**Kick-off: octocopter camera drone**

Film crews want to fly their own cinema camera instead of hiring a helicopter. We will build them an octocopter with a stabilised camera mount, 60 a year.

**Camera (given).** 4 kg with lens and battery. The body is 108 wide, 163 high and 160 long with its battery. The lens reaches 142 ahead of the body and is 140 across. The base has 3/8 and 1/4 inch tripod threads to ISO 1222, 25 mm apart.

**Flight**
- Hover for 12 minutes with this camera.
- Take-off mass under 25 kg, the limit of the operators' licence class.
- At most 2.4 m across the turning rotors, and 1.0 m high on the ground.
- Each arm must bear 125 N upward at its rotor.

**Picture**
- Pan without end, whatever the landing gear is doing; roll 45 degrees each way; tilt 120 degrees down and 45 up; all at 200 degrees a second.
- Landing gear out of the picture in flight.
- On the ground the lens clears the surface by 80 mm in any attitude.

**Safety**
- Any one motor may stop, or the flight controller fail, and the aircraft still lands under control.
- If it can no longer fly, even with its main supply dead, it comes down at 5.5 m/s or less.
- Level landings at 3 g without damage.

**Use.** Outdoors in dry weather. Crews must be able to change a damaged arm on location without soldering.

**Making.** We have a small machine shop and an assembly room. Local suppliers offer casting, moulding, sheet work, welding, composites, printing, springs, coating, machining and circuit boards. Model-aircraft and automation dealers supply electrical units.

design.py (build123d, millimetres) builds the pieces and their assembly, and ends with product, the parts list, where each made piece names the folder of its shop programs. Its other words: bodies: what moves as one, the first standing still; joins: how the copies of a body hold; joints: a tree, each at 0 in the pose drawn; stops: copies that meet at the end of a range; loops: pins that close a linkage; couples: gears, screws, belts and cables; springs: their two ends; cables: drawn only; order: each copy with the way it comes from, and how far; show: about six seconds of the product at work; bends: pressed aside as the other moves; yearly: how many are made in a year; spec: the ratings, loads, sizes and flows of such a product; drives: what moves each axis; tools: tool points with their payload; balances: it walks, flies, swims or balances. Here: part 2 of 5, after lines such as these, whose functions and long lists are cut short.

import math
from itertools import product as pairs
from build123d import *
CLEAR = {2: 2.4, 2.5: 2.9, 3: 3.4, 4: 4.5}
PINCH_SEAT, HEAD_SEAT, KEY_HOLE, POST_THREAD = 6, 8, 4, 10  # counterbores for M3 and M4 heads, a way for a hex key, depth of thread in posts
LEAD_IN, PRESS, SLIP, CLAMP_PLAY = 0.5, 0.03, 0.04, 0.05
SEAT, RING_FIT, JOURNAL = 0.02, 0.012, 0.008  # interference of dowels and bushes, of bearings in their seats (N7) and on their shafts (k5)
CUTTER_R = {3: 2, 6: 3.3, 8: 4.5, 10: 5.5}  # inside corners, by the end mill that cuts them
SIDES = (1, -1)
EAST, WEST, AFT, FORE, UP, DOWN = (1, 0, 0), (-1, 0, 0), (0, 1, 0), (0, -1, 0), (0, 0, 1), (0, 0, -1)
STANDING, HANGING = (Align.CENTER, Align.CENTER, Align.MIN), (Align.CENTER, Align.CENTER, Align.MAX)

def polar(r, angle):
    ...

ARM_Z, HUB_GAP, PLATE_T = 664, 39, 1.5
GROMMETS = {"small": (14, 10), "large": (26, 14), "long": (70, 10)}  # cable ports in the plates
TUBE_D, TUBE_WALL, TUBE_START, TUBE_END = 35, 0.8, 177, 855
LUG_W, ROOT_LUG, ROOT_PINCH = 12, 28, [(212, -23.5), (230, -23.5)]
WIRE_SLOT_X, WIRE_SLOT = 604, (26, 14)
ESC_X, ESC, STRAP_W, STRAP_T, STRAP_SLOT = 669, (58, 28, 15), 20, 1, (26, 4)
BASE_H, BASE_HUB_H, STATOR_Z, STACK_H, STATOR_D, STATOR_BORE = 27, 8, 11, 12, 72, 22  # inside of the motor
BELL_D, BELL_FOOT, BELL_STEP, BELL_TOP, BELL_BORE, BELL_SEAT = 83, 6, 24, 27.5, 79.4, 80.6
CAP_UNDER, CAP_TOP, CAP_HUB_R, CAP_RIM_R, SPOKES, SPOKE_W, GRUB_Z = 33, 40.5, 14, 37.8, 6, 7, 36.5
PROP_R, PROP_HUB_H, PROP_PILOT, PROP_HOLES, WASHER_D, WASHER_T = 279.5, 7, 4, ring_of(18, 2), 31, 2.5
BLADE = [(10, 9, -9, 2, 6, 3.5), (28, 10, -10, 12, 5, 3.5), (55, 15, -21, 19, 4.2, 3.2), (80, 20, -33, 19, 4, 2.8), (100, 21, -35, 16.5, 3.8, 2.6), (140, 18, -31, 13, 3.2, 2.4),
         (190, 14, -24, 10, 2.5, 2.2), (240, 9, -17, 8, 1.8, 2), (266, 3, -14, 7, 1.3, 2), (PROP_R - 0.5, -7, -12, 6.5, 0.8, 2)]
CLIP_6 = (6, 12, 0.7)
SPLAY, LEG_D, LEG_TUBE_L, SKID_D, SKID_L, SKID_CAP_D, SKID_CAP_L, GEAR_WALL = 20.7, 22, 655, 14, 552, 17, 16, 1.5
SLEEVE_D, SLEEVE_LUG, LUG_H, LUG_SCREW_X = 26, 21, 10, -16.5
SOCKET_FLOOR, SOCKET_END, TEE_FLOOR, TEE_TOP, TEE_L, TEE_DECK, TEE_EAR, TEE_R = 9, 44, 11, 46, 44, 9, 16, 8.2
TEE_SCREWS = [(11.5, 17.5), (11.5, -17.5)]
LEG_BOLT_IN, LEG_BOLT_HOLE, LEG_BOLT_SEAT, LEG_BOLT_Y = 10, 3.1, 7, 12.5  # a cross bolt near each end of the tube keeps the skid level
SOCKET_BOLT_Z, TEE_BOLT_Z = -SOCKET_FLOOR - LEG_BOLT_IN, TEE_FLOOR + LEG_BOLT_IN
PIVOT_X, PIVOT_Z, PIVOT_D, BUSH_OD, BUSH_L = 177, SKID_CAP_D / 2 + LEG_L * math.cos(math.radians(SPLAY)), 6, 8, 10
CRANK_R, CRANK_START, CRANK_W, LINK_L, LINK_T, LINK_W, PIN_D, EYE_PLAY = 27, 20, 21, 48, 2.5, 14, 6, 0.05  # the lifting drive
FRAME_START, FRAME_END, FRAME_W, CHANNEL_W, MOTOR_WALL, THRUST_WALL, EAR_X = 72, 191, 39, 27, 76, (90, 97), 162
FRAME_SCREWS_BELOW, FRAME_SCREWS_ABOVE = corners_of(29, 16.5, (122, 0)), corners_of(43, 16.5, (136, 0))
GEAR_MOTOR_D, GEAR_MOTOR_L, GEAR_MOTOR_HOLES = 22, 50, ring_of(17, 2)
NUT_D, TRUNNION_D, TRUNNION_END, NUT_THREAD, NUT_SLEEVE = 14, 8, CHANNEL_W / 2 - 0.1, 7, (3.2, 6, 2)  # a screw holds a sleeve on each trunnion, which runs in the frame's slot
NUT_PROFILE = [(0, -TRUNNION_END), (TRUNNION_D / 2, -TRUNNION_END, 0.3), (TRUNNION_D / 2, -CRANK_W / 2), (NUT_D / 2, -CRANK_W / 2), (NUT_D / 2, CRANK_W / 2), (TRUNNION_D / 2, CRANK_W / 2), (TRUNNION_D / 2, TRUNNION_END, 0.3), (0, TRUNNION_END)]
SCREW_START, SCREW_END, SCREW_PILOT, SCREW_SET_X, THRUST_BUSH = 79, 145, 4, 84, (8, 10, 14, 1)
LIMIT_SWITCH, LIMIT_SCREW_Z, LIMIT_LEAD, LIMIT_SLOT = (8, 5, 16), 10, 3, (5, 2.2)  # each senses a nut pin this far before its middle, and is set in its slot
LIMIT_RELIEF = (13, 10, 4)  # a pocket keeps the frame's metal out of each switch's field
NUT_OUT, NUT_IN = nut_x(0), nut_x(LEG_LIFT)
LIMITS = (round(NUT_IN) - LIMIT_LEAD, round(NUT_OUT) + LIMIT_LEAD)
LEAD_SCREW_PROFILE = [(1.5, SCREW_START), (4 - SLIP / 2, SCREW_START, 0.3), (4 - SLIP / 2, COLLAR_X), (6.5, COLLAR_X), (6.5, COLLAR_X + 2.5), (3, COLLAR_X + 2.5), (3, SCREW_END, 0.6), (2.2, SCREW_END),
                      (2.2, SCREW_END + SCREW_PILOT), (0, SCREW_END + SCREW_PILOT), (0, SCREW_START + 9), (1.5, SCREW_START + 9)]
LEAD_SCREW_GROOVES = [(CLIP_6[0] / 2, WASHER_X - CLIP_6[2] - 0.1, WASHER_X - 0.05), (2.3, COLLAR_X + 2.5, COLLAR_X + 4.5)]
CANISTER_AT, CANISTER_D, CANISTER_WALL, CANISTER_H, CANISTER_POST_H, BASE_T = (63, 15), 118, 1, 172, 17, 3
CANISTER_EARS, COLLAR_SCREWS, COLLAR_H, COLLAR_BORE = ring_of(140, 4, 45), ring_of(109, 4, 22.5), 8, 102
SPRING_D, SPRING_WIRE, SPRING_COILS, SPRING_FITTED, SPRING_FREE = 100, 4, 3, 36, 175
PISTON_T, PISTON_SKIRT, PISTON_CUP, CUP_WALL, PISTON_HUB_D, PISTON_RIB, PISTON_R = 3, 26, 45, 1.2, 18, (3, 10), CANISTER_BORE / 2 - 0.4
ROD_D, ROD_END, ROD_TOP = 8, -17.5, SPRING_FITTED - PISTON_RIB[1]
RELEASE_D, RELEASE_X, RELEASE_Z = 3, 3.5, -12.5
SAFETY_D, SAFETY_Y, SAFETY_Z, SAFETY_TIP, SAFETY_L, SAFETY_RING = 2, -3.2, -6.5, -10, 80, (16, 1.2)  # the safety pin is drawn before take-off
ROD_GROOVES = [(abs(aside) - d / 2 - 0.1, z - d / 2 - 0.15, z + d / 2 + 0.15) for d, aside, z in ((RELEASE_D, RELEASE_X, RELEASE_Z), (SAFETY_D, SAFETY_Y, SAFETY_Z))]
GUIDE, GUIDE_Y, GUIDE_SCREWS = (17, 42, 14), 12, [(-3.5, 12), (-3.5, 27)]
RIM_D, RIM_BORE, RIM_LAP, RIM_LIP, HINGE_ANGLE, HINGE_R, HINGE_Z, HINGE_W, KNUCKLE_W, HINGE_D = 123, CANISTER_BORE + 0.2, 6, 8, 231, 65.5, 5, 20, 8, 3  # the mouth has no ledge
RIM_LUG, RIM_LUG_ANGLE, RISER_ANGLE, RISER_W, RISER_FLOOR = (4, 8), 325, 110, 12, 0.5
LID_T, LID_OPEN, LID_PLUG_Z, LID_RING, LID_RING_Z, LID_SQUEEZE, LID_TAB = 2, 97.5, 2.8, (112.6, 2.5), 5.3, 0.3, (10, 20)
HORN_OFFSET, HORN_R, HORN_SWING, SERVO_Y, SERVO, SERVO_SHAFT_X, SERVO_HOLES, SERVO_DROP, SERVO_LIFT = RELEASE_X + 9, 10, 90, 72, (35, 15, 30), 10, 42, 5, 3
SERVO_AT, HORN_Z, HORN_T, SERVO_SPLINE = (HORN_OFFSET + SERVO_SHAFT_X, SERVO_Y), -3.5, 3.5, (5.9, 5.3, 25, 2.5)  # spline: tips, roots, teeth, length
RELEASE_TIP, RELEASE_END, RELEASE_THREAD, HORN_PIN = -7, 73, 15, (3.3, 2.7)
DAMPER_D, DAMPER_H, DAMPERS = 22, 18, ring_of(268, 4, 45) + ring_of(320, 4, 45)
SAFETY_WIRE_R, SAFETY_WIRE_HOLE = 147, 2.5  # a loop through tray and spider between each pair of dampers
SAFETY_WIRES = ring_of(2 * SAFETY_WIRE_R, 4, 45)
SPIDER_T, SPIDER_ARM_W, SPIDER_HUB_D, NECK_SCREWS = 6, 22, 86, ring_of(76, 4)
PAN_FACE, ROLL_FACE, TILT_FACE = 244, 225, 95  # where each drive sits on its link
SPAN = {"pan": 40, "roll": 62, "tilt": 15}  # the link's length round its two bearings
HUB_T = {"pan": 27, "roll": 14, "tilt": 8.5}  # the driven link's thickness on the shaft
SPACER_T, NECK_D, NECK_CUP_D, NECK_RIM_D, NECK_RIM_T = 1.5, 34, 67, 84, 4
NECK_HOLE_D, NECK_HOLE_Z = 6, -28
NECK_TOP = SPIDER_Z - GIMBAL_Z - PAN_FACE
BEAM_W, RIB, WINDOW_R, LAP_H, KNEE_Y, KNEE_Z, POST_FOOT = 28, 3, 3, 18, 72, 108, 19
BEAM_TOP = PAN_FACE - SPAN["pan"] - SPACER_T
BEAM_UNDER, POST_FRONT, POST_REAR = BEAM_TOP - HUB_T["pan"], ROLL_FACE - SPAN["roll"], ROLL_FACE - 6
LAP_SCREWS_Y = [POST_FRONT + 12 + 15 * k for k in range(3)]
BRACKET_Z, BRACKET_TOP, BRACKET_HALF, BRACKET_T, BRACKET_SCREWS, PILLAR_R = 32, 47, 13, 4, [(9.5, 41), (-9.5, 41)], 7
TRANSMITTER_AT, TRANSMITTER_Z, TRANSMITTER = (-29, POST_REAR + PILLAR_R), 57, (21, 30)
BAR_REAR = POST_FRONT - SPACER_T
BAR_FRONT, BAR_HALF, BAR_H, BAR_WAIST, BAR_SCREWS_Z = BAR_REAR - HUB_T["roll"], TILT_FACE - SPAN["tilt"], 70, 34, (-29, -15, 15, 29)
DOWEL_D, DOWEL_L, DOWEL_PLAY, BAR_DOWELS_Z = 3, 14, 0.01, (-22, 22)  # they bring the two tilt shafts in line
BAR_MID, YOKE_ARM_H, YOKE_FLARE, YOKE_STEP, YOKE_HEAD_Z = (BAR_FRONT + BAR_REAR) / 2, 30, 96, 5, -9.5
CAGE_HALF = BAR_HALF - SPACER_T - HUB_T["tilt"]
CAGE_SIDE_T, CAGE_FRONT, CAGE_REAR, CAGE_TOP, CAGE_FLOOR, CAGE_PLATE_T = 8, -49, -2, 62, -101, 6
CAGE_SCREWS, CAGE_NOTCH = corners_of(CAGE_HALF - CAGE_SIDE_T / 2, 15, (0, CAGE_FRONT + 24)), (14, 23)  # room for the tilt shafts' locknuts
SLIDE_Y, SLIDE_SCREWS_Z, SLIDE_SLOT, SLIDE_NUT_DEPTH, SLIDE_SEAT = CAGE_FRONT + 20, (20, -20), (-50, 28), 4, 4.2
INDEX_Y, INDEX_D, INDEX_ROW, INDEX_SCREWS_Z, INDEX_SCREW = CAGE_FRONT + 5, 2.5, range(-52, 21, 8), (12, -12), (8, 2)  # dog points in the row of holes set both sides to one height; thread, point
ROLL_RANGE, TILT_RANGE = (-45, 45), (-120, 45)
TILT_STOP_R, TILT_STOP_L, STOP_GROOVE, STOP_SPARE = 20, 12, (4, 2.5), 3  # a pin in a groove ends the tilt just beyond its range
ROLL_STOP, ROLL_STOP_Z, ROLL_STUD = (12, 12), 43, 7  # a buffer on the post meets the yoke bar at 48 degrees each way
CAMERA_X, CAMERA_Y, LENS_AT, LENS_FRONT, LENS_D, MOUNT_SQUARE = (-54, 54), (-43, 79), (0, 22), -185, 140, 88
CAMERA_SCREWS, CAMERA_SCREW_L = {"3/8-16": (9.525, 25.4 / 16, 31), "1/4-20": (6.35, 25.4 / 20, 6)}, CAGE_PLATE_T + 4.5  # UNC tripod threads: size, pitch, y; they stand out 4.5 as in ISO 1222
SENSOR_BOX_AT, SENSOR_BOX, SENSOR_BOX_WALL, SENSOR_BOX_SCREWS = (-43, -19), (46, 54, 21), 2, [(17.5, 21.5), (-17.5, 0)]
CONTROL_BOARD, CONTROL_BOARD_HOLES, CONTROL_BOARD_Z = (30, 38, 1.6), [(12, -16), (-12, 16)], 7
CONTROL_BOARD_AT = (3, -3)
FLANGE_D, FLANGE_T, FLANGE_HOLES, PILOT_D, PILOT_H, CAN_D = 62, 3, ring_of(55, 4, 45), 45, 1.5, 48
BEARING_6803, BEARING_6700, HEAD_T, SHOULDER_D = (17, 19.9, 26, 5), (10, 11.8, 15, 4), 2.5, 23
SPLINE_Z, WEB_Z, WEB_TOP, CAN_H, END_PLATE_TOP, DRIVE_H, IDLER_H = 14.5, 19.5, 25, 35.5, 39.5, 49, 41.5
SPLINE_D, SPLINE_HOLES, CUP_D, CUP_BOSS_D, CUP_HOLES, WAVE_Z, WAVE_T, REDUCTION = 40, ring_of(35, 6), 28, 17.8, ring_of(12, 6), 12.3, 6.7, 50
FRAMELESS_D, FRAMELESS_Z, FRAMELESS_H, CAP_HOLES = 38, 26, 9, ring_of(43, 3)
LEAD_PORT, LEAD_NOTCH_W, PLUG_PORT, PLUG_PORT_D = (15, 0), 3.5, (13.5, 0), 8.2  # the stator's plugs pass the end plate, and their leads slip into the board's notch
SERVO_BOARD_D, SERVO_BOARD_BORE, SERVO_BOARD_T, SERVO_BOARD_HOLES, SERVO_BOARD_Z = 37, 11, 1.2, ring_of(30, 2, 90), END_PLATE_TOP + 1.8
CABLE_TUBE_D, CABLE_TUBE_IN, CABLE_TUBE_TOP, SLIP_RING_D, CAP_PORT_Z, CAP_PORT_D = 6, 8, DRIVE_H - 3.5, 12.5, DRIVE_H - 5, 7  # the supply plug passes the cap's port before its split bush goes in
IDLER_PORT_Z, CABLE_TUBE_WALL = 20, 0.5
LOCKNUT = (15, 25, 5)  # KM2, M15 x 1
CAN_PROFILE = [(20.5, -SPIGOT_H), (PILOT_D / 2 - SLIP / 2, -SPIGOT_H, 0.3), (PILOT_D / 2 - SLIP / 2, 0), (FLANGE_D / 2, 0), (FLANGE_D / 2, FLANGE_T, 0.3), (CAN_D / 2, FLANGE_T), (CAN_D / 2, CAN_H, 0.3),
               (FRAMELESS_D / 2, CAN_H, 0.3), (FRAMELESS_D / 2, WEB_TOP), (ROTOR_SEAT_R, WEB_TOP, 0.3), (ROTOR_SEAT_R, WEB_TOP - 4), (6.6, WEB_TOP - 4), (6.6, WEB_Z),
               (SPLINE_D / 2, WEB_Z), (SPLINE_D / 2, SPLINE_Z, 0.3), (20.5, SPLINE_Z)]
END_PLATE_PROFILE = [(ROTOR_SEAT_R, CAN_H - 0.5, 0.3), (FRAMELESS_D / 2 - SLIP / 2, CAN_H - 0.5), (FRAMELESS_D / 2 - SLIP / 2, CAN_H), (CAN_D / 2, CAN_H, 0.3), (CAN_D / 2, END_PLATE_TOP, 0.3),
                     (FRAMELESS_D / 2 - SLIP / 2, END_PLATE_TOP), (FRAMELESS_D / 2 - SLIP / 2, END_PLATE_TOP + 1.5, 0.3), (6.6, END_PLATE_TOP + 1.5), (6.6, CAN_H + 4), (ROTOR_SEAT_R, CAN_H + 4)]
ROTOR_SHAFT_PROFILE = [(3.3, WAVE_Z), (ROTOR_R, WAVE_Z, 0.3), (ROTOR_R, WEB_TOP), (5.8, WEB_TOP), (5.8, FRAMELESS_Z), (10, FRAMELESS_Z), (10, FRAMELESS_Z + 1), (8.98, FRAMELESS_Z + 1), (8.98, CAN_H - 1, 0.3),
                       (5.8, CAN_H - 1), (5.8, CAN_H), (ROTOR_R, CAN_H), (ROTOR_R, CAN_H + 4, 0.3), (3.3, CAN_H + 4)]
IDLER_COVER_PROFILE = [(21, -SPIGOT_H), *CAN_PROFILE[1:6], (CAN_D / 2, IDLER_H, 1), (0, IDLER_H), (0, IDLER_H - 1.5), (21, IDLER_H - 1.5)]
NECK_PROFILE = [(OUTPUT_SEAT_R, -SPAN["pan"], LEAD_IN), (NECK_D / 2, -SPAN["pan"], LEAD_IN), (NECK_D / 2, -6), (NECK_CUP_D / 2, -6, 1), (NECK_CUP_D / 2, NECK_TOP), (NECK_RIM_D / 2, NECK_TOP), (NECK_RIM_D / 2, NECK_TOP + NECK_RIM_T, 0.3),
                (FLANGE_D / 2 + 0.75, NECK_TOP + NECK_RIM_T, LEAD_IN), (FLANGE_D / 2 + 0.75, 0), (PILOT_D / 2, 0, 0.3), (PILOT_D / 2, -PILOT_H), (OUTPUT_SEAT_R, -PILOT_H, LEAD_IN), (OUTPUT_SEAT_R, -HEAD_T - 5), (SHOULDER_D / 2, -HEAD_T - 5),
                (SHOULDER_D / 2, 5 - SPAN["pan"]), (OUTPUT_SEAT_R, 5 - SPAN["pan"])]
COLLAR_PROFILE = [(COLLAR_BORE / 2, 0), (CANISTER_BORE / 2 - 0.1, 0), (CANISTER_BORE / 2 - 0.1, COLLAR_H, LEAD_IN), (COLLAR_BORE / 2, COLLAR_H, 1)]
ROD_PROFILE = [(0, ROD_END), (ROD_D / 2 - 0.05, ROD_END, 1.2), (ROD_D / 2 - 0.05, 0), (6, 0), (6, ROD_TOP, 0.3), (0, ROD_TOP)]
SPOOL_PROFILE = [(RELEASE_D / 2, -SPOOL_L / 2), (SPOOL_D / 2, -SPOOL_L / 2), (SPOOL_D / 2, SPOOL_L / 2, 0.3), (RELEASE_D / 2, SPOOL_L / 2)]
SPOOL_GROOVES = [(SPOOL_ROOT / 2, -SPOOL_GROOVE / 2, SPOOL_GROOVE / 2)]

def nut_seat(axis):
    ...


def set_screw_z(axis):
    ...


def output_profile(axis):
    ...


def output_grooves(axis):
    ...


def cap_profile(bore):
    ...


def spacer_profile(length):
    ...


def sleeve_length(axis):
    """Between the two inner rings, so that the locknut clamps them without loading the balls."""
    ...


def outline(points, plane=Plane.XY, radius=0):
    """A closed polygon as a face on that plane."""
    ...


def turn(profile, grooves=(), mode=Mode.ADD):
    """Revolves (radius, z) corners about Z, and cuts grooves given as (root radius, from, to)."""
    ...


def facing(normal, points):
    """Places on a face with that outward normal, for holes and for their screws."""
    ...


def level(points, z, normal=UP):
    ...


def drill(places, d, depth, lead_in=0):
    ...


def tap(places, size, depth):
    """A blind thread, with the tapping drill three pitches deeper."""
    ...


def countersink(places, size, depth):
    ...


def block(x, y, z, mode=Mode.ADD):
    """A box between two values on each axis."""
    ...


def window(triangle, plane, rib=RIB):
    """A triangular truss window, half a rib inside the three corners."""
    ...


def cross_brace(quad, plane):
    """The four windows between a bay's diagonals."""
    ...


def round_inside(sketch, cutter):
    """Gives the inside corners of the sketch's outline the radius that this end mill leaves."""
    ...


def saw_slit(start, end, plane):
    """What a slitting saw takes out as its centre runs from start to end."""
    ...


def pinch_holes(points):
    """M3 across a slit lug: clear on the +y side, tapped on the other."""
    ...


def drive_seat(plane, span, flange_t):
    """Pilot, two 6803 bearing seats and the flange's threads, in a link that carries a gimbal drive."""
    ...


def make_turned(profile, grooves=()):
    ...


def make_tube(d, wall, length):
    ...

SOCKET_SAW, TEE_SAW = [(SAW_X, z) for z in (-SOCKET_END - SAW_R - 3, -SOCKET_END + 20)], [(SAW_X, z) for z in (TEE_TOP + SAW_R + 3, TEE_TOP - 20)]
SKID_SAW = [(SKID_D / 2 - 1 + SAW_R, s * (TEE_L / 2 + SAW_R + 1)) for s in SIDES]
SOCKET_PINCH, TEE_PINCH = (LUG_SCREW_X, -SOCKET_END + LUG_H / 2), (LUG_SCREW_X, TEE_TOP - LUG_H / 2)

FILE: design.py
CRANK_EYE, CRANK_ARM_W = polar(CRANK_R, 90 - CRANK_START - SPLAY), 14


def pinch_sleeve(z):
    """The section of a leg sleeve with its lug."""
    with BuildSketch(Plane.XY.offset(z)) as sleeve:
        Circle(SLEEVE_D / 2)
        with Locations((-SLEEVE_LUG / 2, 0)):
            Rectangle(SLEEVE_LUG, LUG_W)
        round_inside(sleeve, 8)
    return sleeve.sketch


def trim_lug(root, lug):
    """Takes the lug off the sleeve between those two heights."""
    rise = math.copysign(1, lug - root)
    scrap = outline([(-SLEEVE_D / 2 - 0.5, root), (-SLEEVE_D / 2 - 0.5, lug - 6 * rise), (-SLEEVE_LUG, lug), (-SLEEVE_LUG, root)], Plane.XZ)
    extrude(scrap.fillet_2d(CUTTER_R[10], [scrap.vertices().sort_by_distance((0, 0, lug))[0]]), SLEEVE_D, both=True, mode=Mode.SUBTRACT)


def leg_bolt_hole(z):
    """Across a sleeve, with a spot face for head and nut."""
    drill(facing(AFT, [(0, SLEEVE_D / 2, z)]), LEG_BOLT_HOLE, SLEEVE_D)
    drill([p for s in SIDES for p in facing((0, s, 0), [(0, s * SLEEVE_D / 2, z)])], LEG_BOLT_SEAT, SLEEVE_D / 2 - LEG_BOLT_Y)


def make_leg_frame():
    """Lies between the hub plates; z = 0 on the lead screw's axis."""
    half, drop = HUB_GAP / 2, PIVOT_Z - ARM_Z
    with BuildPart() as frame:
        with BuildSketch(Plane.XZ) as side:
            Polygon((FRAME_START, -half), (EAR_X, -half), (EAR_X + 7, drop - 9), (FRAME_END - 6, drop - 9), (FRAME_END, -half), (FRAME_END, half), (FRAME_START, half), align=None)
            round_inside(side, 10)
            with Locations(((NUT_IN + NUT_OUT) / 2, 0)):
                SlotCenterToCenter(NUT_OUT - NUT_IN + 0.1, NUT_SLEEVE[1] + 0.1, mode=Mode.SUBTRACT)
            with Locations(((NUT_IN + NUT_OUT) / 2, -11)):
                SlotOverall(42, 9, mode=Mode.SUBTRACT)
            with Locations((161, 2)):
                RectangleRounded(24, 20, 5, mode=Mode.SUBTRACT)
        extrude(amount=FRAME_W / 2, both=True)
        with BuildSketch():
            with Locations((THRUST_WALL[1] + 55, 0)):
                RectangleRounded(110, CHANNEL_W, CUTTER_R[6])
            with Locations(((MOTOR_WALL + THRUST_WALL[0]) / 2, 0)):
                RectangleRounded(THRUST_WALL[0] - MOTOR_WALL, CHANNEL_W, CUTTER_R[6])
        extrude(amount=HUB_GAP, both=True, mode=Mode.SUBTRACT)
        drill(facing(WEST, [(FRAME_START, 0, 0)]), THRUST_BUSH[1] - SEAT, THRUST_WALL[1] - FRAME_START)
        drill(facing(WEST, [(FRAME_START, y, z) for y, z in GEAR_MOTOR_HOLES]), CLEAR[2], MOTOR_WALL - FRAME_START)
        drill(facing(WEST, [(THRUST_WALL[0] - 1, y, z) for y, z in GEAR_MOTOR_HOLES]), KEY_HOLE, THRUST_WALL[1] - THRUST_WALL[0] + 2)  # the key reaches the motor's screws here
        drill(facing(FORE, [(PIVOT_X, -FRAME_W / 2, drop)]), PIVOT_D - SEAT, FRAME_W, 0.3)
        with BuildSketch(Plane.XZ.offset(-FRAME_W / 2)):
            with Locations(*[(x, 0) for x in LIMITS]):
                SlotOverall(*LIMIT_RELIEF[:2])
        extrude(amount=LIMIT_RELIEF[2], mode=Mode.SUBTRACT)
        drill(facing(AFT, [(x, FRAME_W / 2, LIMIT_SCREW_Z) for x in LIMITS]), 2, FRAME_W / 2)
        tap(level(FRAME_SCREWS_ABOVE, half) + level(FRAME_SCREWS_BELOW, -half, DOWN), 3, 7.5)
    return frame.part


def make_leg_socket():
    """z runs up the leg, with the pivot at the origin."""
    with BuildPart() as socket:
        extrude(pinch_sleeve(-SOCKET_END), SOCKET_END - SOCKET_FLOOR + 2)
        trim_lug(0, -SOCKET_END + LUG_H)
        head = outline([(-SLEEVE_D / 2 - 0.5, 2 - SOCKET_FLOOR), (SLEEVE_D / 2, 2 - SOCKET_FLOOR), (SLEEVE_D / 2, -2), (4, 7.5), (-5.5, 7.5), (-SLEEVE_D / 2 - 0.5, -2)])
        extrude(Plane.XZ * head, SLEEVE_D / 2, both=True)
        with BuildSketch(Plane.XZ) as crank:
            add(head)
            with Locations((CRANK_EYE[0] / 2, CRANK_EYE[1] / 2)):
                SlotCenterToCenter(CRANK_R, CRANK_ARM_W, rotation=90 - CRANK_START - SPLAY)
            round_inside(crank, 8)
        extrude(amount=CRANK_W / 2, both=True)
        drill(facing(DOWN, [(0, 0, -SOCKET_END)]), LEG_D + CLAMP_PLAY, SOCKET_END - SOCKET_FLOOR, LEAD_IN)
        saw_slit(*SOCKET_SAW, Plane.XZ)
        drill(facing(AFT, [(SOCKET_PINCH[0], LUG_W, SOCKET_PINCH[1])]), PINCH_SEAT, LUG_W / 2)
        pinch_holes([SOCKET_PINCH])
        leg_bolt_hole(SOCKET_BOLT_Z)
        drill(facing(AFT, [(0, SLEEVE_D / 2, 0)]), BUSH_OD - SEAT, SLEEVE_D, 0.3)
        drill(facing(AFT, [(CRANK_EYE[0], CRANK_W / 2, CRANK_EYE[1])]), PIN_D - SEAT, CRANK_W, 0.3)
    return socket.part


def make_skid_tee():
    """z runs up the leg, with the skid's axis through the origin."""
    with BuildPart() as tee:
        extrude(pinch_sleeve(TEE_DECK), TEE_TOP - TEE_DECK)
        trim_lug(0, TEE_TOP - LUG_H)
        with BuildSketch(Plane.XZ) as saddle:
            Circle(TEE_R)
            Polygon((-SLEEVE_D / 2 - 0.5, TEE_DECK), (-SLEEVE_D / 2 - 0.5, TEE_DECK - 2), (-7.1, -4.1), (5.5, -6), (TEE_EAR, -6), (TEE_EAR, TEE_DECK), align=None)
            round_inside(saddle, 10)
        extrude(amount=TEE_L / 2, both=True)
        drill(facing(UP, [(0, 0, TEE_TOP)]), LEG_D + CLAMP_PLAY, TEE_TOP - TEE_FLOOR, LEAD_IN)
        drill(facing(AFT, [(0, TEE_L / 2, 0)]), SKID_D + CLAMP_PLAY, TEE_L, 0.3)
        saw_slit(*TEE_SAW, Plane.XZ)
        saw_slit(*SKID_SAW, Plane.XY)
        drill(facing(AFT, [(TEE_PINCH[0], LUG_W, TEE_PINCH[1])]), PINCH_SEAT, LUG_W / 2)
        pinch_holes([TEE_PINCH])
        leg_bolt_hole(TEE_BOLT_Z)
        drill(level(TEE_SCREWS, TEE_DECK), CLEAR[3], TEE_DECK)
        drill(level(TEE_SCREWS, 0), 3, 6)
    return tee.part


def make_leg_tube():
    with BuildPart() as tube:
        add(make_tube(LEG_D, GEAR_WALL, LEG_TUBE_L))
        drill(facing(AFT, [(0, LEG_D / 2, z) for z in (LEG_BOLT_IN, LEG_TUBE_L - LEG_BOLT_IN)]), LEG_BOLT_HOLE, LEG_D)
    return tube.part


def make_skid():
    return make_tube(SKID_D, GEAR_WALL, SKID_L)


def make_lead_screw():
    with BuildPart() as screw:
        turn(LEAD_SCREW_PROFILE, LEAD_SCREW_GROOVES)
        drill(facing(WEST, [(-4, 0, SCREW_SET_X)]), 3, 8)
    return screw.part


def make_lead_nut():
    """A barrel along z, tapped across for the lead screw; the links sit on its trunnions."""
    with BuildPart() as nut:
        turn(NUT_PROFILE)
        drill(facing(EAST, [(NUT_D / 2, 0, 0)]), 6, NUT_D)
        tap(facing(UP, [(0, 0, TRUNNION_END)]) + facing(DOWN, [(0, 0, -TRUNNION_END)]), 3, NUT_THREAD)
    return nut.part


def make_leg_link():
    with BuildPart() as link:
        with BuildSketch():
            with Locations((LINK_L / 2, 0)):
                SlotCenterToCenter(LINK_L, LINK_W)
        extrude(amount=LINK_T)
        drill(level([(0, 0)], LINK_T), TRUNNION_D + EYE_PLAY, LINK_T)
        drill(level([(LINK_L, 0)], LINK_T), PIN_D + EYE_PLAY, LINK_T)
    return link.part


# ---------------------------------------------------------------- parachute launcher pieces
SERVO_SCREWS = [(SERVO_AT[0] + s * SERVO_HOLES / 2, SERVO_Y) for s in SIDES]
CORD_HOLE = (0, -22)


def make_canister():
    return make_tube(CANISTER_D, CANISTER_WALL, CANISTER_H)


def make_canister_collar():
    with BuildPart() as collar:
        turn(COLLAR_PROFILE)
        drill(level(COLLAR_SCREWS, COLLAR_H), 3, COLLAR_H)
    return collar.part


def make_canister_base():
    with BuildPart() as base:
        with BuildSketch() as shape:
            Circle(CANISTER_D / 2 + 1)
            with PolarLocations(62, 4, 45):
                SlotCenterToCenter(16, 13)
            with Locations((SERVO_AT[0] + 3.5, SERVO_Y - 8)):
                RectangleRounded(SERVO_HOLES + 17, 38, 4)
            round_inside(shape, 3)
            with Locations(SERVO_AT):
                RectangleRounded(SERVO[0] + 1, SERVO[1] + 1, CUTTER_R[3], mode=Mode.SUBTRACT)
        extrude(amount=-BASE_T)
        with BuildSketch() as windows:
            Circle(43)
            Circle(19, mode=Mode.SUBTRACT)
            with Locations((0, 25)):
                Rectangle(30, 50, mode=Mode.SUBTRACT)
            with Locations((0, -25)):
                Rectangle(16, 50, mode=Mode.SUBTRACT)
            Rectangle(90, 12, mode=Mode.SUBTRACT)
            fillet(windows.vertices(), 3)
        extrude(amount=-BASE_T, mode=Mode.SUBTRACT)
        drill(level([(0, 0)], 0), ROD_D + 0.3, BASE_T)
        drill(level(CANISTER_EARS + COLLAR_SCREWS + GUIDE_SCREWS + [CORD_HOLE], 0), CLEAR[3], BASE_T)
        drill(level(SERVO_SCREWS, 0), 3, BASE_T)
    return base.part


def make_pin_guide():
    with BuildPart() as guide:
        block((-GUIDE[0] / 2, GUIDE[0] / 2), (GUIDE_Y - GUIDE[1] / 2, GUIDE_Y + GUIDE[1] / 2), (-BASE_T - GUIDE[2], -BASE_T))
        drill(level([(0, 0)], -BASE_T), ROD_D + 0.1, GUIDE[2], LEAD_IN)
        tap(level(GUIDE_SCREWS, -BASE_T), 3, 6.5)
        drill(facing(AFT, [(RELEASE_X, GUIDE_Y + GUIDE[1] / 2, RELEASE_Z)]), RELEASE_D + 0.1, GUIDE[1])
        drill(facing(EAST, [(GUIDE[0] / 2, SAFETY_Y, SAFETY_Z)]), SAFETY_D + 0.1, GUIDE[0], LEAD_IN)
    return guide.part


def make_piston_rod():
    with BuildPart() as rod:
        turn(ROD_PROFILE, ROD_GROOVES)
        tap(facing(UP, [(0, 0, ROD_TOP)]), 4, POST_THREAD)
    return rod.part


def make_piston():
    """Skirt and cup guide it in the canister; a lip inside the skirt centres the spring, and the cup keeps the canopy's folds off the wall."""
    outer, inner, brim = PISTON_R, SPRING_D / 2 + 0.5, PISTON_T + PISTON_CUP
    with BuildPart() as piston:
        turn([(0, 0), (inner, 0), (inner, -4), (inner + 2, -4), (inner + 2, 0), (outer - 2, 0), (outer - 2, -PISTON_SKIRT), (outer, -PISTON_SKIRT, LEAD_IN), (outer, brim), (outer - CUP_WALL, brim),
              (outer - CUP_WALL, PISTON_T), (0, PISTON_T)])
        Cylinder(PISTON_HUB_D / 2, PISTON_RIB[1], align=HANGING)
        with PolarLocations(26, 6):
            Box(37, *PISTON_RIB, align=HANGING)
        countersink(level([(0, 0)], PISTON_T), 4, PISTON_T + PISTON_RIB[1])
        drill(level([CORD_HOLE], PISTON_T), 3, PISTON_T)
    return piston.part


def make_launch_spring():
    return make_tube(SPRING_D, SPRING_WIRE, SPRING_FITTED)


def make_release_pin():
    """Hard-drawn wire, greased; its rolled thread sets how deep it enters."""
    return make_turned([(0, RELEASE_TIP), (RELEASE_D / 2, RELEASE_TIP, LEAD_IN), (RELEASE_D / 2, RELEASE_END, LEAD_IN), (0, RELEASE_END)])


def make_release_collar():
    return make_turned(SPOOL_PROFILE, SPOOL_GROOVES)


RISER_NOTCH = RISER_ANGLE - HINGE_ANGLE


def make_canister_rim():
    """z = 0 on the canister's end, x runs through the hinge."""
    with BuildPart() as rim:
        with BuildSketch(Plane.XY.offset(-RIM_LAP)) as shape:
            Circle(RIM_D / 2)
            with Locations((RIM_D / 2, 0)):
                RectangleRounded(2 * (HINGE_R + 5.5 - RIM_D / 2), HINGE_W, 2)
            with PolarLocations(RIM_D / 2, 1, RIM_LUG_ANGLE - HINGE_ANGLE):
                RectangleRounded(2 * RIM_LUG[0], RIM_LUG[1], 0.5)
            round_inside(shape, 6)
        extrude(amount=RIM_LAP + RIM_LIP)
        drill(level([(0, 0)], RIM_LIP), RIM_BORE, RIM_LIP, LEAD_IN)
        drill(level([(0, 0)], -RIM_LAP, DOWN), CANISTER_D + 0.15, RIM_LAP, LEAD_IN)
        with BuildSketch(Plane.XY.offset(RIM_LIP)):
            with Locations((HINGE_R + 3, 0)):
                RectangleRounded(17, KNUCKLE_W + 0.6, 2)
        extrude(amount=HINGE_Z - 4 - RIM_LIP, mode=Mode.SUBTRACT)
        with BuildSketch(Plane.XY.offset(RIM_LIP)):
            with PolarLocations(RIM_D / 2 - 3, 1, RISER_NOTCH):
                Rectangle(12, RISER_W)  # the bridle leaves here under the lid's plug, and lifts out as the lid opens
        extrude(amount=RISER_FLOOR - RIM_LIP, mode=Mode.SUBTRACT)
        drill(facing(AFT, [(HINGE_R, HINGE_W / 2, HINGE_Z)]), HINGE_D - SEAT, HINGE_W, 0.3)
    return rim.part


def make_canister_lid():
    plug, top, root = RIM_BORE / 2 - 0.4, RIM_LIP + LID_T, RIM_BORE / 2 - (1 - LID_SQUEEZE) * LID_RING[1]
    with BuildPart() as lid:
        turn([(0, RIM_LIP), (plug - 3.5, RIM_LIP), (plug - 3.5, LID_PLUG_Z), (plug, LID_PLUG_Z, 0.4), (plug, RIM_LIP), (RIM_D / 2 - 2, RIM_LIP), (RIM_D / 2 - 2, top, 1), (0, top)])
        turn([(root, LID_RING_Z - 1.5), (plug, LID_RING_Z - 1.5), (plug, LID_RING_Z + 1.5), (root, LID_RING_Z + 1.5)], mode=Mode.SUBTRACT)
        with BuildSketch(Plane.XY.offset(RIM_LIP)):
            with Locations((-RIM_D / 2, 0)):
                RectangleRounded(2 * LID_TAB[0], LID_TAB[1], 5)  # for a fingertip
        extrude(amount=LID_T)
        with BuildSketch(Plane.XZ):
            with Locations((HINGE_R, HINGE_Z)):
                Circle(3.5)
            Polygon((plug - 6, RIM_LIP), (HINGE_R - 3.5, RIM_LIP), (HINGE_R - 3.5, HINGE_Z), (HINGE_R + 3.5, HINGE_Z), (HINGE_R + 3.5, top - 1), (HINGE_R + 1.5, top + 1), (plug - 6, top + 1), align=None)
        extrude(amount=KNUCKLE_W / 2, both=True)
        drill(facing(AFT, [(HINGE_R, KNUCKLE_W / 2, HINGE_Z)]), HINGE_D + 0.3, KNUCKLE_W)
    return lid.part


# ---------------------------------------------------------------- gimbal pieces
def make_spider():
    with BuildPart() as spider:
        with BuildSketch() as shape:
            Circle(SPIDER_HUB_D / 2)
            with PolarLocations(80, 4, 45):
                SlotCenterToCenter(160, SPIDER_ARM_W)
            fillet([v for v in shape.vertices() if abs(math.hypot(v.X, v.Y) - SPIDER_HUB_D / 2) < 0.01 and min(abs(v.X), abs(v.Y)) > 5], 12)
            with PolarLocations(84, 4, 45):
                SlotOverall(72, 12, mode=Mode.SUBTRACT)
        extrude(amount=-SPIDER_T)
        drill(level([(0, 0)], 0), NECK_CUP_D + 0.1, SPIDER_T, LEAD_IN)
        drill(level(NECK_SCREWS, 0), 3, SPIDER_T)
        drill(level(DAMPERS, 0), CLEAR[3], SPIDER_T)
        drill(level(SAFETY_WIRES, 0), SAFETY_WIRE_HOLE, SPIDER_T)
    return spider.part

def make_pan_neck():
    with BuildPart() as neck:
        turn(NECK_PROFILE)
        drill(level(FLANGE_HOLES, 0), 2.5, 6)
        drill(facing(WEST, [(-NECK_D / 2, 0, NECK_HOLE_Z)]), NECK_HOLE_D, NECK_D / 2)
        drill(level(NECK_SCREWS, NECK_TOP + NECK_RIM_T), CLEAR[3], NECK_RIM_T)
    return neck.part


KNEE_SCREWS, FOOT_SCREWS = ([(y, z + LAP_H / 2) for y in LAP_SCREWS_Y] for z in (KNEE_Z, POST_FOOT))


def make_pan_arm():
    knee, edge = KNEE_Z + LAP_H, RIB / 2 + 0.5
    upper, lower = [(KNEE_Y, BEAM_TOP), (POST_REAR, knee + 5)], [(KNEE_Y - 8, BEAM_UNDER - 5), (POST_FRONT, knee)]
    with BuildPart() as arm:
        with BuildSketch(Plane.YZ) as side:
            add(outline([(0, BEAM_TOP), *upper, (POST_REAR, KNEE_Z), (POST_FRONT, KNEE_Z), *lower[::-1], (KNEE_Y - 18, BEAM_UNDER), (0, BEAM_UNDER)]))
            round_inside(side, 10)
        extrude(amount=BEAM_W / 2, both=True)
        with Locations((0, 0, BEAM_UNDER)):
            Cylinder(BEAM_W / 2, HUB_T["pan"], align=STANDING)
        block((-BEAM_W, 0), (POST_FRONT - 5, POST_REAR), (KNEE_Z, knee), Mode.SUBTRACT)
        top, under = BEAM_TOP - edge, BEAM_UNDER + edge
        windows = [window(t, Plane.YZ) for t in ([(13, under), (13, top), (40, top)], [(13, under), (40, top), (62, under - 2)], [(40, top), (KNEE_Y - 1, top), (62, under - 2)])]
        windows += cross_brace([(62, under - 2), (KNEE_Y - 1, top), (145, 164), (126, 145)], Plane.YZ)
        windows += [window(t, Plane.YZ) for t in ([(126, 145), (145, 164), (POST_FRONT + 1, knee + 2.5)], [(145, 164), (POST_REAR - 1, knee + 2.5), (POST_FRONT + 1, knee + 2.5)])]
        extrude(windows, BEAM_W, both=True, mode=Mode.SUBTRACT)
        drill(level([(0, 0)], BEAM_TOP), BEARING_6803[0] + SLIP, HUB_T["pan"], LEAD_IN)
        drill(facing(FORE, [(0, -BEAM_W / 2, PAN_FACE + set_screw_z("pan"))]), 4, BEAM_W / 2)
        drill(facing(WEST, [(0, y, z) for y, z in KNEE_SCREWS]), 4, BEAM_W / 2)
    return arm.part


def make_gimbal_post():
    edge = RIB / 2 + 0.5
    low, high = POST_FOOT + LAP_H + 8, KNEE_Z - edge
    with BuildPart() as post:
        block((-BEAM_W / 2, BEAM_W / 2), (POST_FRONT, POST_REAR), (POST_FOOT, KNEE_Z + LAP_H))
        for z in (POST_FOOT, KNEE_Z):
            block((0, BEAM_W), (POST_FRONT, POST_REAR), (z, z + LAP_H), Mode.SUBTRACT)
        extrude(cross_brace([(POST_FRONT + edge, low), (POST_REAR - edge, low), (POST_REAR - edge, high), (POST_FRONT + edge, high)], Plane.YZ), BEAM_W, both=True, mode=Mode.SUBTRACT)
        laps = facing(WEST, [(-BEAM_W / 2, y, z) for y, z in KNEE_SCREWS + FOOT_SCREWS])
        drill(laps, CLEAR[4], BEAM_W / 2)
        drill(laps, HEAD_SEAT, 5)
        tap(facing(AFT, [(x, POST_REAR, z) for x, z in BRACKET_SCREWS]), 3, 7)
        tap(facing(FORE, [(0, POST_FRONT, ROLL_STOP_Z)]), 4, ROLL_STUD + 1.5)
    return post.part


def make_roll_housing():
    with BuildPart() as housing:
        with BuildSketch(Plane.XZ.offset(-POST_FRONT)):
            Polygon((-11, -17), (11, -17), (17, -11), (17, POST_FOOT), (-17, POST_FOOT), (-17, -11), align=None)
        extrude(amount=POST_FRONT - POST_REAR)
        block((0, BEAM_W / 2), (POST_FRONT, POST_REAR - 7), (POST_FOOT, POST_FOOT + LAP_H))  # ends a cutter's width short of the flange
        with BuildSketch(Plane.XZ.offset(-POST_REAR)):
            Circle(FLANGE_D / 2)
        extrude(amount=POST_REAR - ROLL_FACE)
        drive_seat(Plane((0, ROLL_FACE, 0), x_dir=EAST, z_dir=AFT), SPAN["roll"], ROLL_FACE - POST_REAR)
        drill(facing(WEST, [(0, y, z) for y, z in FOOT_SCREWS]), 4, BEAM_W / 2)
    return housing.part


def make_transmitter_bracket():
    (end, rear), face = TRANSMITTER_AT, POST_REAR + BRACKET_T
    with BuildPart() as bracket:
        with BuildSketch(Plane.XY.offset(BRACKET_Z)) as web:
            Polygon((BRACKET_HALF, POST_REAR), (BRACKET_HALF, rear), (end, rear), (end, POST_REAR), align=None)
            with Locations(TRANSMITTER_AT):
                Circle(PILLAR_R)
            round_inside(web, 10)
        extrude(amount=BRACKET_T)
        block((-BRACKET_HALF, BRACKET_HALF), (POST_REAR, face), (BRACKET_Z, BRACKET_TOP))
        with Locations((*TRANSMITTER_AT, BRACKET_Z)):
            Cylinder(PILLAR_R, TRANSMITTER_Z - BRACKET_Z, align=STANDING)
        drill(level([TRANSMITTER_AT], TRANSMITTER_Z), CLEAR[3], TRANSMITTER_Z - BRACKET_Z)
        drill(facing(AFT, [(x, face, z) for x, z in BRACKET_SCREWS]), CLEAR[3], BRACKET_T)
    return bracket.part


def make_yoke_bar():
    end, plane = BAR_HALF - 14, Plane.XZ.offset(-BAR_REAR)
    half = [(18, BAR_WAIST / 2), (end, BAR_H / 2), (BAR_HALF, BAR_H / 2)]
    upper = [(-x, z) for x, z in half[::-1]] + half
    with BuildPart() as bar:
        extrude(outline(upper + [(x, -z) for x, z in upper[::-1]], plane), HUB_T["roll"])
        for s in SIDES:
            bay = [(s * 16, 2.5 - BAR_WAIST / 2), (s * end, 2.5 - BAR_H / 2), (s * end, BAR_H / 2 - 2.5), (s * 16, BAR_WAIST / 2 - 2.5)]
            extrude(cross_brace(bay, plane), HUB_T["roll"], mode=Mode.SUBTRACT)
            tap(facing((s, 0, 0), [(s * BAR_HALF, BAR_MID, z) for z in BAR_SCREWS_Z]), 4, 11)
            drill(facing((s, 0, 0), [(s * BAR_HALF, BAR_MID, z) for z in BAR_DOWELS_Z]), DOWEL_D - SEAT, DOWEL_L / 2 + 1, 0.3)
        drill(facing(AFT, [(0, BAR_REAR, 0)]), BEARING_6803[0] + SLIP, HUB_T["roll"], LEAD_IN)
        drill(level([(0, ROLL_FACE + set_screw_z("roll"))], BAR_WAIST / 2), 4, BAR_WAIST / 2)
    return bar.part


def make_yoke_arm():
    """z = 0 on its outer face, y runs back to the bar."""
    half = [(YOKE_ARM_H / 2, 0), (YOKE_ARM_H / 2, YOKE_FLARE), (BAR_H / 2, BAR_FRONT - 4), (BAR_H / 2, BAR_REAR)]
    thick, rib = SPAN["tilt"], YOKE_ARM_H / 2 - 2.5
    with BuildPart() as arm:
        with BuildSketch() as shape:
            Polygon(*half, *[(-x, y) for x, y in half[::-1]], align=None)
            Circle(FLANGE_D / 2)
            fillet([v for v in shape.vertices() if 1 < v.Y < YOKE_FLARE + 1], 8)
        extrude(amount=-thick)
        with BuildSketch():
            with Locations((0, BAR_REAR / 2)):
                Rectangle(BAR_H, BAR_REAR)
            Circle(FLANGE_D / 2, mode=Mode.SUBTRACT)
        extrude(amount=-YOKE_STEP, mode=Mode.SUBTRACT)
        windows = [[(rib, 33), (-rib, 33), (-rib, 64)], [(rib, 33), (-rib, 64), (rib, YOKE_FLARE)], [(-rib, 64), (-rib, YOKE_FLARE), (rib, YOKE_FLARE)]]
        bay = [(-rib, YOKE_FLARE), (rib, YOKE_FLARE), (BAR_H / 2 - 2, BAR_FRONT - 1), (2 - BAR_H / 2, BAR_FRONT - 1)]
        extrude([window(t, Plane.XY) for t in windows] + cross_brace(bay, Plane.XY), -thick, mode=Mode.SUBTRACT)
        drive_seat(Plane.XY, thick, thick)
        drill(level([(z, BAR_MID) for z in BAR_SCREWS_Z], 0), CLEAR[4], thick)
        drill(level([(z, BAR_MID) for z in BAR_SCREWS_Z], 0), HEAD_SEAT, -YOKE_HEAD_Z)
        drill(level([(z, BAR_MID) for z in BAR_DOWELS_Z], -thick, DOWN), DOWEL_D + DOWEL_PLAY, thick, 0.3)
        with BuildSketch(Plane.XY.offset(-thick)):
            SlotArc(Edge.make_circle(TILT_STOP_R, start_angle=270 + TILT_RANGE[0] - STOP_SPARE, end_angle=270 + TILT_RANGE[1] + STOP_SPARE), STOP_GROOVE[0])
        extrude(amount=STOP_GROOVE[1], mode=Mode.SUBTRACT)
    return arm.part


def make_pivot_block():
    """Sits on a tilt shaft and slides in the cage's slot; z = 0 on the cage."""
    thick, slides = HUB_T["tilt"], level([(z, SLIDE_Y) for z in SLIDE_SCREWS_Z], HUB_T["tilt"])
    with BuildPart() as pivot:
        with BuildSketch() as shape:
            Circle(15)
            Rectangle(30, -SLIDE_Y, align=(Align.CENTER, Align.MAX))
            with Locations((0, CAGE_FRONT)):
                RectangleRounded(2 * SLIDE_SCREWS_Z[0] + 13, SLIDE_Y - CAGE_FRONT + 7, 5, align=(Align.CENTER, Align.MIN))
            round_inside(shape, 10)
        extrude(amount=thick)
        drill(level([(0, 0)], thick), BEARING_6803[0] + SLIP, thick, LEAD_IN)
        drill(slides, CLEAR[4], thick)
        drill(slides, HEAD_SEAT, SLIDE_SEAT)
        drill(level([(z, INDEX_Y) for z in INDEX_SCREWS_Z], thick), 4, thick)
        drill(level([(0, -TILT_STOP_R)], thick), DOWEL_D - SEAT, thick, 0.3)
        drill(facing(AFT, [(0, 15, set_screw_z("tilt") - nut_seat("tilt"))]), 4, 15)
    return pivot.part


def make_cage_side(side):
    outer, inner = side * CAGE_HALF, side * (CAGE_HALF - CAGE_SIDE_T)
    slot = (SLIDE_Y, sum(SLIDE_SLOT) / 2)
    with BuildPart() as plate:
        block((outer, inner), (CAGE_FRONT, CAGE_REAR), (CAGE_FLOOR, CAGE_TOP))
        with BuildSketch(Plane.YZ.offset(inner)):
            RectangleRounded(2 * CAGE_NOTCH[0], 2 * CAGE_NOTCH[1], CUTTER_R[10])
            with Locations(slot):
                SlotCenterToCenter(SLIDE_SLOT[1] - SLIDE_SLOT[0], CLEAR[4], rotation=90)
        extrude(amount=side * CAGE_SIDE_T, mode=Mode.SUBTRACT)
        with BuildSketch(Plane.YZ.offset(inner)):
            with Locations(slot):
                SlotCenterToCenter(SLIDE_SLOT[1] - SLIDE_SLOT[0] + 2, 7.2, rotation=90)  # keeps the nuts from turning
        extrude(amount=side * SLIDE_NUT_DEPTH, mode=Mode.SUBTRACT)
        with BuildSketch(Plane.YZ.offset(inner)):
            for low, high in ((CAGE_FLOOR + 15, -CAGE_NOTCH[1] - 5), (CAGE_NOTCH[1] + 5, CAGE_TOP - 15)):
                with Locations((CAGE_REAR - 11.5, (low + high) / 2)):
                    RectangleRounded(17, high - low, 4)  # lightening
        extrude(amount=side * (CAGE_SIDE_T - 2), mode=Mode.SUBTRACT)
        drill(facing((side, 0, 0), [(outer, INDEX_Y, z) for z in INDEX_ROW]), INDEX_D + DOWEL_PLAY, CAGE_SIDE_T)
        ends = [p for p in CAGE_SCREWS if p[0] * side > 0]
        tap(level(ends, CAGE_TOP) + level(ends, CAGE_FLOOR, DOWN), 3, 8)
    return plate.part


def make_right_cage_side():
    return make_cage_side(1)


def make_left_cage_side():
    return make_cage_side(-1)


def make_cage_top():
    half = [(CAGE_HALF, CAGE_FRONT), (CAGE_HALF, CAGE_FRONT + 78), (CAGE_HALF - 10, CAGE_FRONT + 78), (CAGE_HALF - 24, CAGE_FRONT + 30)]
    with BuildPart() as top:
        extrude(outline(half + [(-x, y) for x, y in half[::-1]], radius=3.5), CAGE_PLATE_T)
        countersink(level(CAGE_SCREWS, CAGE_PLATE_T), 3, CAGE_PLATE_T)
    return top.part


SENSOR_BOX_HOLES = [(SENSOR_BOX_AT[0] + x, SENSOR_BOX_AT[1] + y) for x, y in SENSOR_BOX_SCREWS]


def make_cage_floor():
    with BuildPart() as floor:
        with BuildSketch():
            with Locations((0, CAGE_FRONT)):
                RectangleRounded(2 * CAGE_HALF, 106, 3.5, align=(Align.CENTER, Align.MIN))
            for size, _, y in CAMERA_SCREWS.values():
                with Locations((LENS_AT[0], y)):
                    SlotCenterToCenter(12, math.ceil(size + 0.3), rotation=90, mode=Mode.SUBTRACT)  # fore and aft balance
            with Locations((36, CAGE_FRONT + 53)):
                RectangleRounded(44, 88, 6, mode=Mode.SUBTRACT)
            with Locations((-36, CAGE_FRONT + 79)):
                RectangleRounded(44, 36, 6, mode=Mode.SUBTRACT)
        extrude(amount=-CAGE_PLATE_T)
        countersink(level(CAGE_SCREWS, -CAGE_PLATE_T, DOWN), 3, CAGE_PLATE_T)
        drill(level(SENSOR_BOX_HOLES, 0), 3, CAGE_PLATE_T)
    return floor.part


BOARD_BOSSES = [(CONTROL_BOARD_AT[0] + x, CONTROL_BOARD_AT[1] + y) for x, y in CONTROL_BOARD_HOLES]
SENSOR_PORT = (SENSOR_BOX[0] / 2, 4, SENSOR_BOX[2] - 6)


def make_sensor_box():
    length, width, height = SENSOR_BOX
    with BuildPart() as box:
        with BuildSketch():
            RectangleRounded(length, width, 2.5)
        extrude(amount=height)
        with BuildSketch(Plane.XY.offset(SENSOR_BOX_WALL)):
            RectangleRounded(length - 2 * SENSOR_BOX_WALL, width - 2 * SENSOR_BOX_WALL, 1)
        extrude(amount=height, mode=Mode.SUBTRACT)
        with Locations(*SENSOR_BOX_SCREWS):
            Cylinder(4.5, height, align=STANDING)
        with Locations(*BOARD_BOSSES):
            Cylinder(2.6, CONTROL_BOARD_Z, align=STANDING)
        drill(level(SENSOR_BOX_SCREWS, 0, DOWN), CLEAR[3], height)
        drill(level(SENSOR_BOX_SCREWS, 0, DOWN), 6.2, height - 7)
        drill(level(BOARD_BOSSES, CONTROL_BOARD_Z), 1.7, 5.7)
        drill(facing(EAST, [SENSOR_PORT]), 7, SENSOR_BOX_WALL)
    return box.part


def make_drive_can():
    with BuildPart() as can:
        turn(CAN_PROFILE)
        drill(level(FLANGE_HOLES, FLANGE_T), CLEAR[2.5], FLANGE_T)
        drill(level(SPLINE_HOLES, WEB_TOP), 2.5, WEB_TOP - WEB_Z)
        tap(level(CAP_HOLES, CAN_H), 2, 7.5)
    return can.part


def make_drive_end_plate():
    with BuildPart() as plate:
        turn(END_PLATE_PROFILE)
        drill(level(CAP_HOLES, END_PLATE_TOP), CLEAR[2], END_PLATE_TOP - CAN_H)
        drill(level(SERVO_BOARD_HOLES, END_PLATE_TOP + 1.5), 2, 6)
        drill(level([PLUG_PORT], END_PLATE_TOP + 1.5), PLUG_PORT_D, 6)
    return plate.part


CAP_PORT, IDLER_PORT = facing(WEST, [(-CAN_D / 2, 0, CAP_PORT_Z)]), facing(AFT, [(0, CAN_D / 2, IDLER_PORT_Z)])


def make_drive_cap(bore=0):
    with BuildPart() as cap:
        turn(cap_profile(bore))
        drill(level(CAP_HOLES, DRIVE_H), CLEAR[2], DRIVE_H - END_PLATE_TOP)
        drill(CAP_PORT, CAP_PORT_D, 8)
    return cap.part


def make_open_drive_cap():
    return make_drive_cap(SLIP_RING_D)


def make_idler_cover():
    with BuildPart() as cover:
        turn(IDLER_COVER_PROFILE)
        drill(level(FLANGE_HOLES, FLANGE_T), CLEAR[2.5], FLANGE_T)
        drill(IDLER_PORT, CAP_PORT_D, 5)
    return cover.part


def make_rotor_shaft():
    return make_turned(ROTOR_SHAFT_PROFILE)


def make_cable_tube():
    return make_tube(CABLE_TUBE_D, CABLE_TUBE_WALL, CABLE_TUBE_IN + CABLE_TUBE_TOP)


def make_bearing_spacer():
    return make_turned(spacer_profile(SPACER_T))


def make_pan_sleeve():
    return make_turned(spacer_profile(sleeve_length("pan")))


def make_roll_sleeve():
    return make_turned(spacer_profile(sleeve_length("roll")))


def make_tilt_sleeve():
    return make_turned(spacer_profile(sleeve_length("tilt")))


FLAT_R, FLAT_W = 8, 4


def make_output_shaft(axis):
    """The set screw's flat looks along +y."""
    with BuildPart() as shaft:
        turn(output_profile(axis), output_grooves(axis))
        block((-9, 9), (FLAT_R, 10), (set_screw_z(axis) - FLAT_W / 2 - 0.25, set_screw_z(axis) + FLAT_W / 2 + 0.25), Mode.SUBTRACT)
        tap(level(CUP_HOLES, 0), 3, 7)
    return shaft.part


def make_pan_shaft():
    return make_output_shaft("pan")


def make_roll_shaft():
    return make_output_shaft("roll")


def make_tilt_shaft():
    return make_output_shaft("tilt")


# ---------------------------------------------------------------- standard parts
CAP_HEAD = {2: (3.8, 1.5), 2.5: (4.5, 2), 3: (5.5, 2.5), 4: (7, 3)}
BUTTON_HEAD = {2.5: (4.7, 1.4, 1.5), 3: (5.7, 1.65, 2), 4: (7.6, 2.2, 2.5)}
NUT = {3: (5.5, 2.4, 4), 4: (7, 3.2, 5)}


def hexagon(across, z, depth, mode):
    with BuildSketch(Plane.XY.offset(z)) as shape:
        RegularPolygon(across / 2, 6, major_radius=False)
    extrude(shape.sketch, depth, mode=mode)


def make_screw(kind, size, length):
    r, tip = size / 2, [(0, -length), (size / 2, -length, 0.12 * size)]
    with BuildPart() as screw:
        if kind == "ISO4762":
            (d, key), top = CAP_HEAD[size], size
            turn([*tip, (r, 0), (d / 2, 0), (d / 2, top, 0.1 * size), (0, top)])
        elif kind == "ISO7380":
            d, top, key = BUTTON_HEAD[size]
            turn([*tip, (r, 0), (d / 2, 0), (d / 2, 0.15 * top), (0.42 * d, 0.55 * top), (0.26 * d, top), (0, top)])
        elif kind == "ISO10642":
            key, top = BUTTON_HEAD[size][2], 0
            turn([*tip, (r, -0.62 * size), (1.12 * size, 0), (0, 0)])
        elif kind == "TAPPING":
            key, top = 1.5, 1.8
            turn([(0, -length), (0.2, -length), (r, 1.8 - length), (r, 0), (2.1, 0), (2.1, top, 0.7), (0, top)])
        else:
            key, top = size / 2, 0
            turn([*tip, (r, 0), (0, 0)])
        hexagon(key, top, -0.38 * size, Mode.SUBTRACT)
    return screw.part


def make_nut(size, locking=False):
    across, height, collar = NUT[size]
    with BuildPart() as nut:
        hexagon(across, 0, height, Mode.ADD)
        if locking:
            Cylinder(0.47 * across, collar, align=STANDING)
        Cylinder(size / 2, collar, align=STANDING, mode=Mode.SUBTRACT)
    return nut.part


def make_ring(bore, d, height, z=0):
    return make_turned([(bore / 2, z), (d / 2, z), (d / 2, z + height), (bore / 2, z + height)])


def make_inner_ring(bearing):
    return make_ring(bearing[0], bearing[1], bearing[3])


def make_outer_ring(bearing):
    return make_ring(bearing[1] + 0.4, bearing[2], bearing[3])


def make_dowel(d, length):
    return make_turned([(0, 0), (d / 2, 0, 0.3), (d / 2, length, 0.3), (0, length)])


def make_circlip():
    groove, d, thick = CLIP_6
    with BuildPart() as clip:
        turn([(groove / 2, 0), (d / 2, 0), (d / 2, thick), (groove / 2, thick)])
        block((0, d), (-0.43 * groove, 0.43 * groove), (0, thick), Mode.SUBTRACT)
    return clip.part


def make_locknut():
    thread, d, height = LOCKNUT
    with BuildPart() as nut:
        turn([(thread / 2, 0), (d / 2, 0, 0.3), (d / 2, height, 1.5), (thread / 2, height)])
        with PolarLocations(d / 2, 4, 45):
            Box(4, 4, height, align=STANDING, mode=Mode.SUBTRACT)
    return nut.part


def make_o_ring():
    with BuildPart() as ring:
        Torus(sum(LID_RING) / 2, LID_RING[1] / 2)
    return ring.part


def make_case(size, radius=2, edge=0.8):
    """A bought unit's plain housing."""
    with BuildPart() as case:
        with BuildSketch():
            RectangleRounded(*size[:2], radius)
        extrude(amount=size[2])
        if edge:
            fillet(case.edges().group_by(Axis.Z)[-1], edge)
    return case.part


# ---------------------------------------------------------------- bought units
def make_stator():
    with BuildPart() as stator:
        with BuildSketch(Plane.XY.offset(STATOR_Z)):
            Circle(STATOR_D / 2)
            Circle(STATOR_D / 2 - 1.5, mode=Mode.SUBTRACT)
            with PolarLocations(STATOR_D / 2, 24, 7.5):
                Rectangle(5, 2, mode=Mode.SUBTRACT)
            with PolarLocations(28.5, 24):
                Rectangle(13, 3)
            Circle(23)
            with PolarLocations(16.8, 6):
                Circle(3.5, mode=Mode.SUBTRACT)
            Circle(STATOR_BORE / 2, mode=Mode.SUBTRACT)
        extrude(amount=STACK_H)
        with BuildSketch(Plane.YZ.offset(23.5)) as coil:
            with Locations((0, STATOR_Z + STACK_H / 2 - 0.5)):
                SlotOverall(STACK_H + 6, 5.6, rotation=90)
        extrude([face.rotate(Axis.Z, 15 * k) for face in coil.sketch.faces() for k in range(24)], 10.5)
    return stator.part


def make_magnet_ring():
    with BuildPart() as magnets:
        with BuildSketch(Plane.XY.offset(STATOR_Z - 0.5)):
            Circle(BELL_BORE / 2 - 0.03)
            Circle(STATOR_D / 2 + 0.5, mode=Mode.SUBTRACT)
            with PolarLocations(STATOR_D / 2 + 0.5, 28):
                Rectangle(5, 2, mode=Mode.SUBTRACT)
        extrude(amount=STACK_H + 1)
    return magnets.part


def blade_section(r, lead, trail, pitch, thick, height, hand):
    """A cambered aerofoil across the blade at radius r; hand 1 turns anticlockwise seen from above."""
    def point(u, side):
        half = thick * 1.3 * math.sqrt(u) * (1 - u) + 0.12 * u
        y = lead + (trail - lead) * u
        return Vector(r, hand * y, height + y * math.tan(math.radians(pitch)) + side * half + (0.16 * (lead - trail) * u * (1 - u) if r > 30 else 0))

    stations = (0.04, 0.15, 0.35, 0.65, 1)
    skin = Edge.make_spline([point(u, 1) for u in stations[::-1]] + [point(0, 0)] + [point(u, -1) for u in stations], parameters=[0, 3, 6, 8.2, 9.4, 10, 10.6, 11.8, 14, 17, 20])
    return Wire([skin, Edge.make_line(point(1, -1), point(1, 1))])


def make_propeller(hand):
    blade = Solid.make_loft([blade_section(*row, hand) for row in BLADE])
    with BuildPart() as propeller:
        Cylinder(CAP_HUB_R + 1.5, PROP_HUB_H, align=STANDING)
        with PolarLocations(0, 2):
            add(blade)
        drill(level([(0, 0)], PROP_HUB_H), PROP_PILOT, PROP_HUB_H)
        drill(level(PROP_HOLES, PROP_HUB_H), 3.2, PROP_HUB_H)
    return propeller.part


def make_speed_controller():
    with BuildPart() as controller:
        with BuildSketch(Plane.XZ):
            with Locations((0, ESC[2] / 2)):
                RectangleRounded(ESC[0], ESC[2], 3)
        extrude(amount=ESC[1] / 2, both=True)
        with Locations(*[(x, 0, ESC[2]) for x in (-24, -20, -16, 16, 20, 24)]):
            Box(1.5, ESC[1] - 6, 2, mode=Mode.SUBTRACT)
    return controller.part


def make_controller_strap():
    top, half = TUBE_D / 2 + ESC[2], ESC[1] / 2
    touch = polar(TUBE_D / 2, math.degrees(math.atan2(top, half) - math.acos(TUBE_D / 2 / math.hypot(top, half))))
    with BuildPart() as strap:
        with BuildSketch(Plane.YZ) as inside:
            Circle(TUBE_D / 2)
            Polygon(touch, (half, top), (-half, top), (-touch[0], touch[1]), align=None)
        extrude(offset(inside.sketch, STRAP_T, mode=Mode.PRIVATE), STRAP_W / 2, both=True)
        extrude(inside.sketch, STRAP_W / 2, both=True, mode=Mode.SUBTRACT)
    return strap.part


def make_wire_grommet():
    with BuildPart() as grommet:
        with BuildSketch():
            SlotOverall(*WIRE_SLOT)
            SlotOverall(WIRE_SLOT[0] - 2, WIRE_SLOT[1] - 2, mode=Mode.SUBTRACT)
        extrude(amount=TUBE_D)
        with BuildSketch(Plane.YZ):
            Circle(TUBE_D / 2 + 0.8)
            Circle(TUBE_D / 2 - TUBE_WALL - 0.8, mode=Mode.SUBTRACT)
        extrude(amount=WIRE_SLOT[0], both=True, mode=Mode.INTERSECT)
    return grommet.part


def make_strap(width, height, plate):
    """Round a battery and the plate under it."""
    with BuildPart() as strap:
        with BuildSketch(Plane.XZ):
            with Locations((0, (height - plate) / 2)):
                RectangleRounded(width + 2 * STRAP_T, height + plate + 2 * STRAP_T, STRAP_T)
                Rectangle(width, height + plate, mode=Mode.SUBTRACT)
        extrude(amount=STRAP_W / 2, both=True)
    return strap.part


def make_plate_grommet(size):
    length, width = GROMMETS[size]
    with BuildPart() as grommet:
        for flange, z, height in ((1, -0.8, 0.8), (0, 0, PLATE_T), (3, PLATE_T, 1)):
            with BuildSketch(Plane.XY.offset(z)):
                SlotOverall(length + flange, width + flange)
                SlotOverall(length - 2, width - 2, mode=Mode.SUBTRACT)
            extrude(amount=height)
    return grommet.part
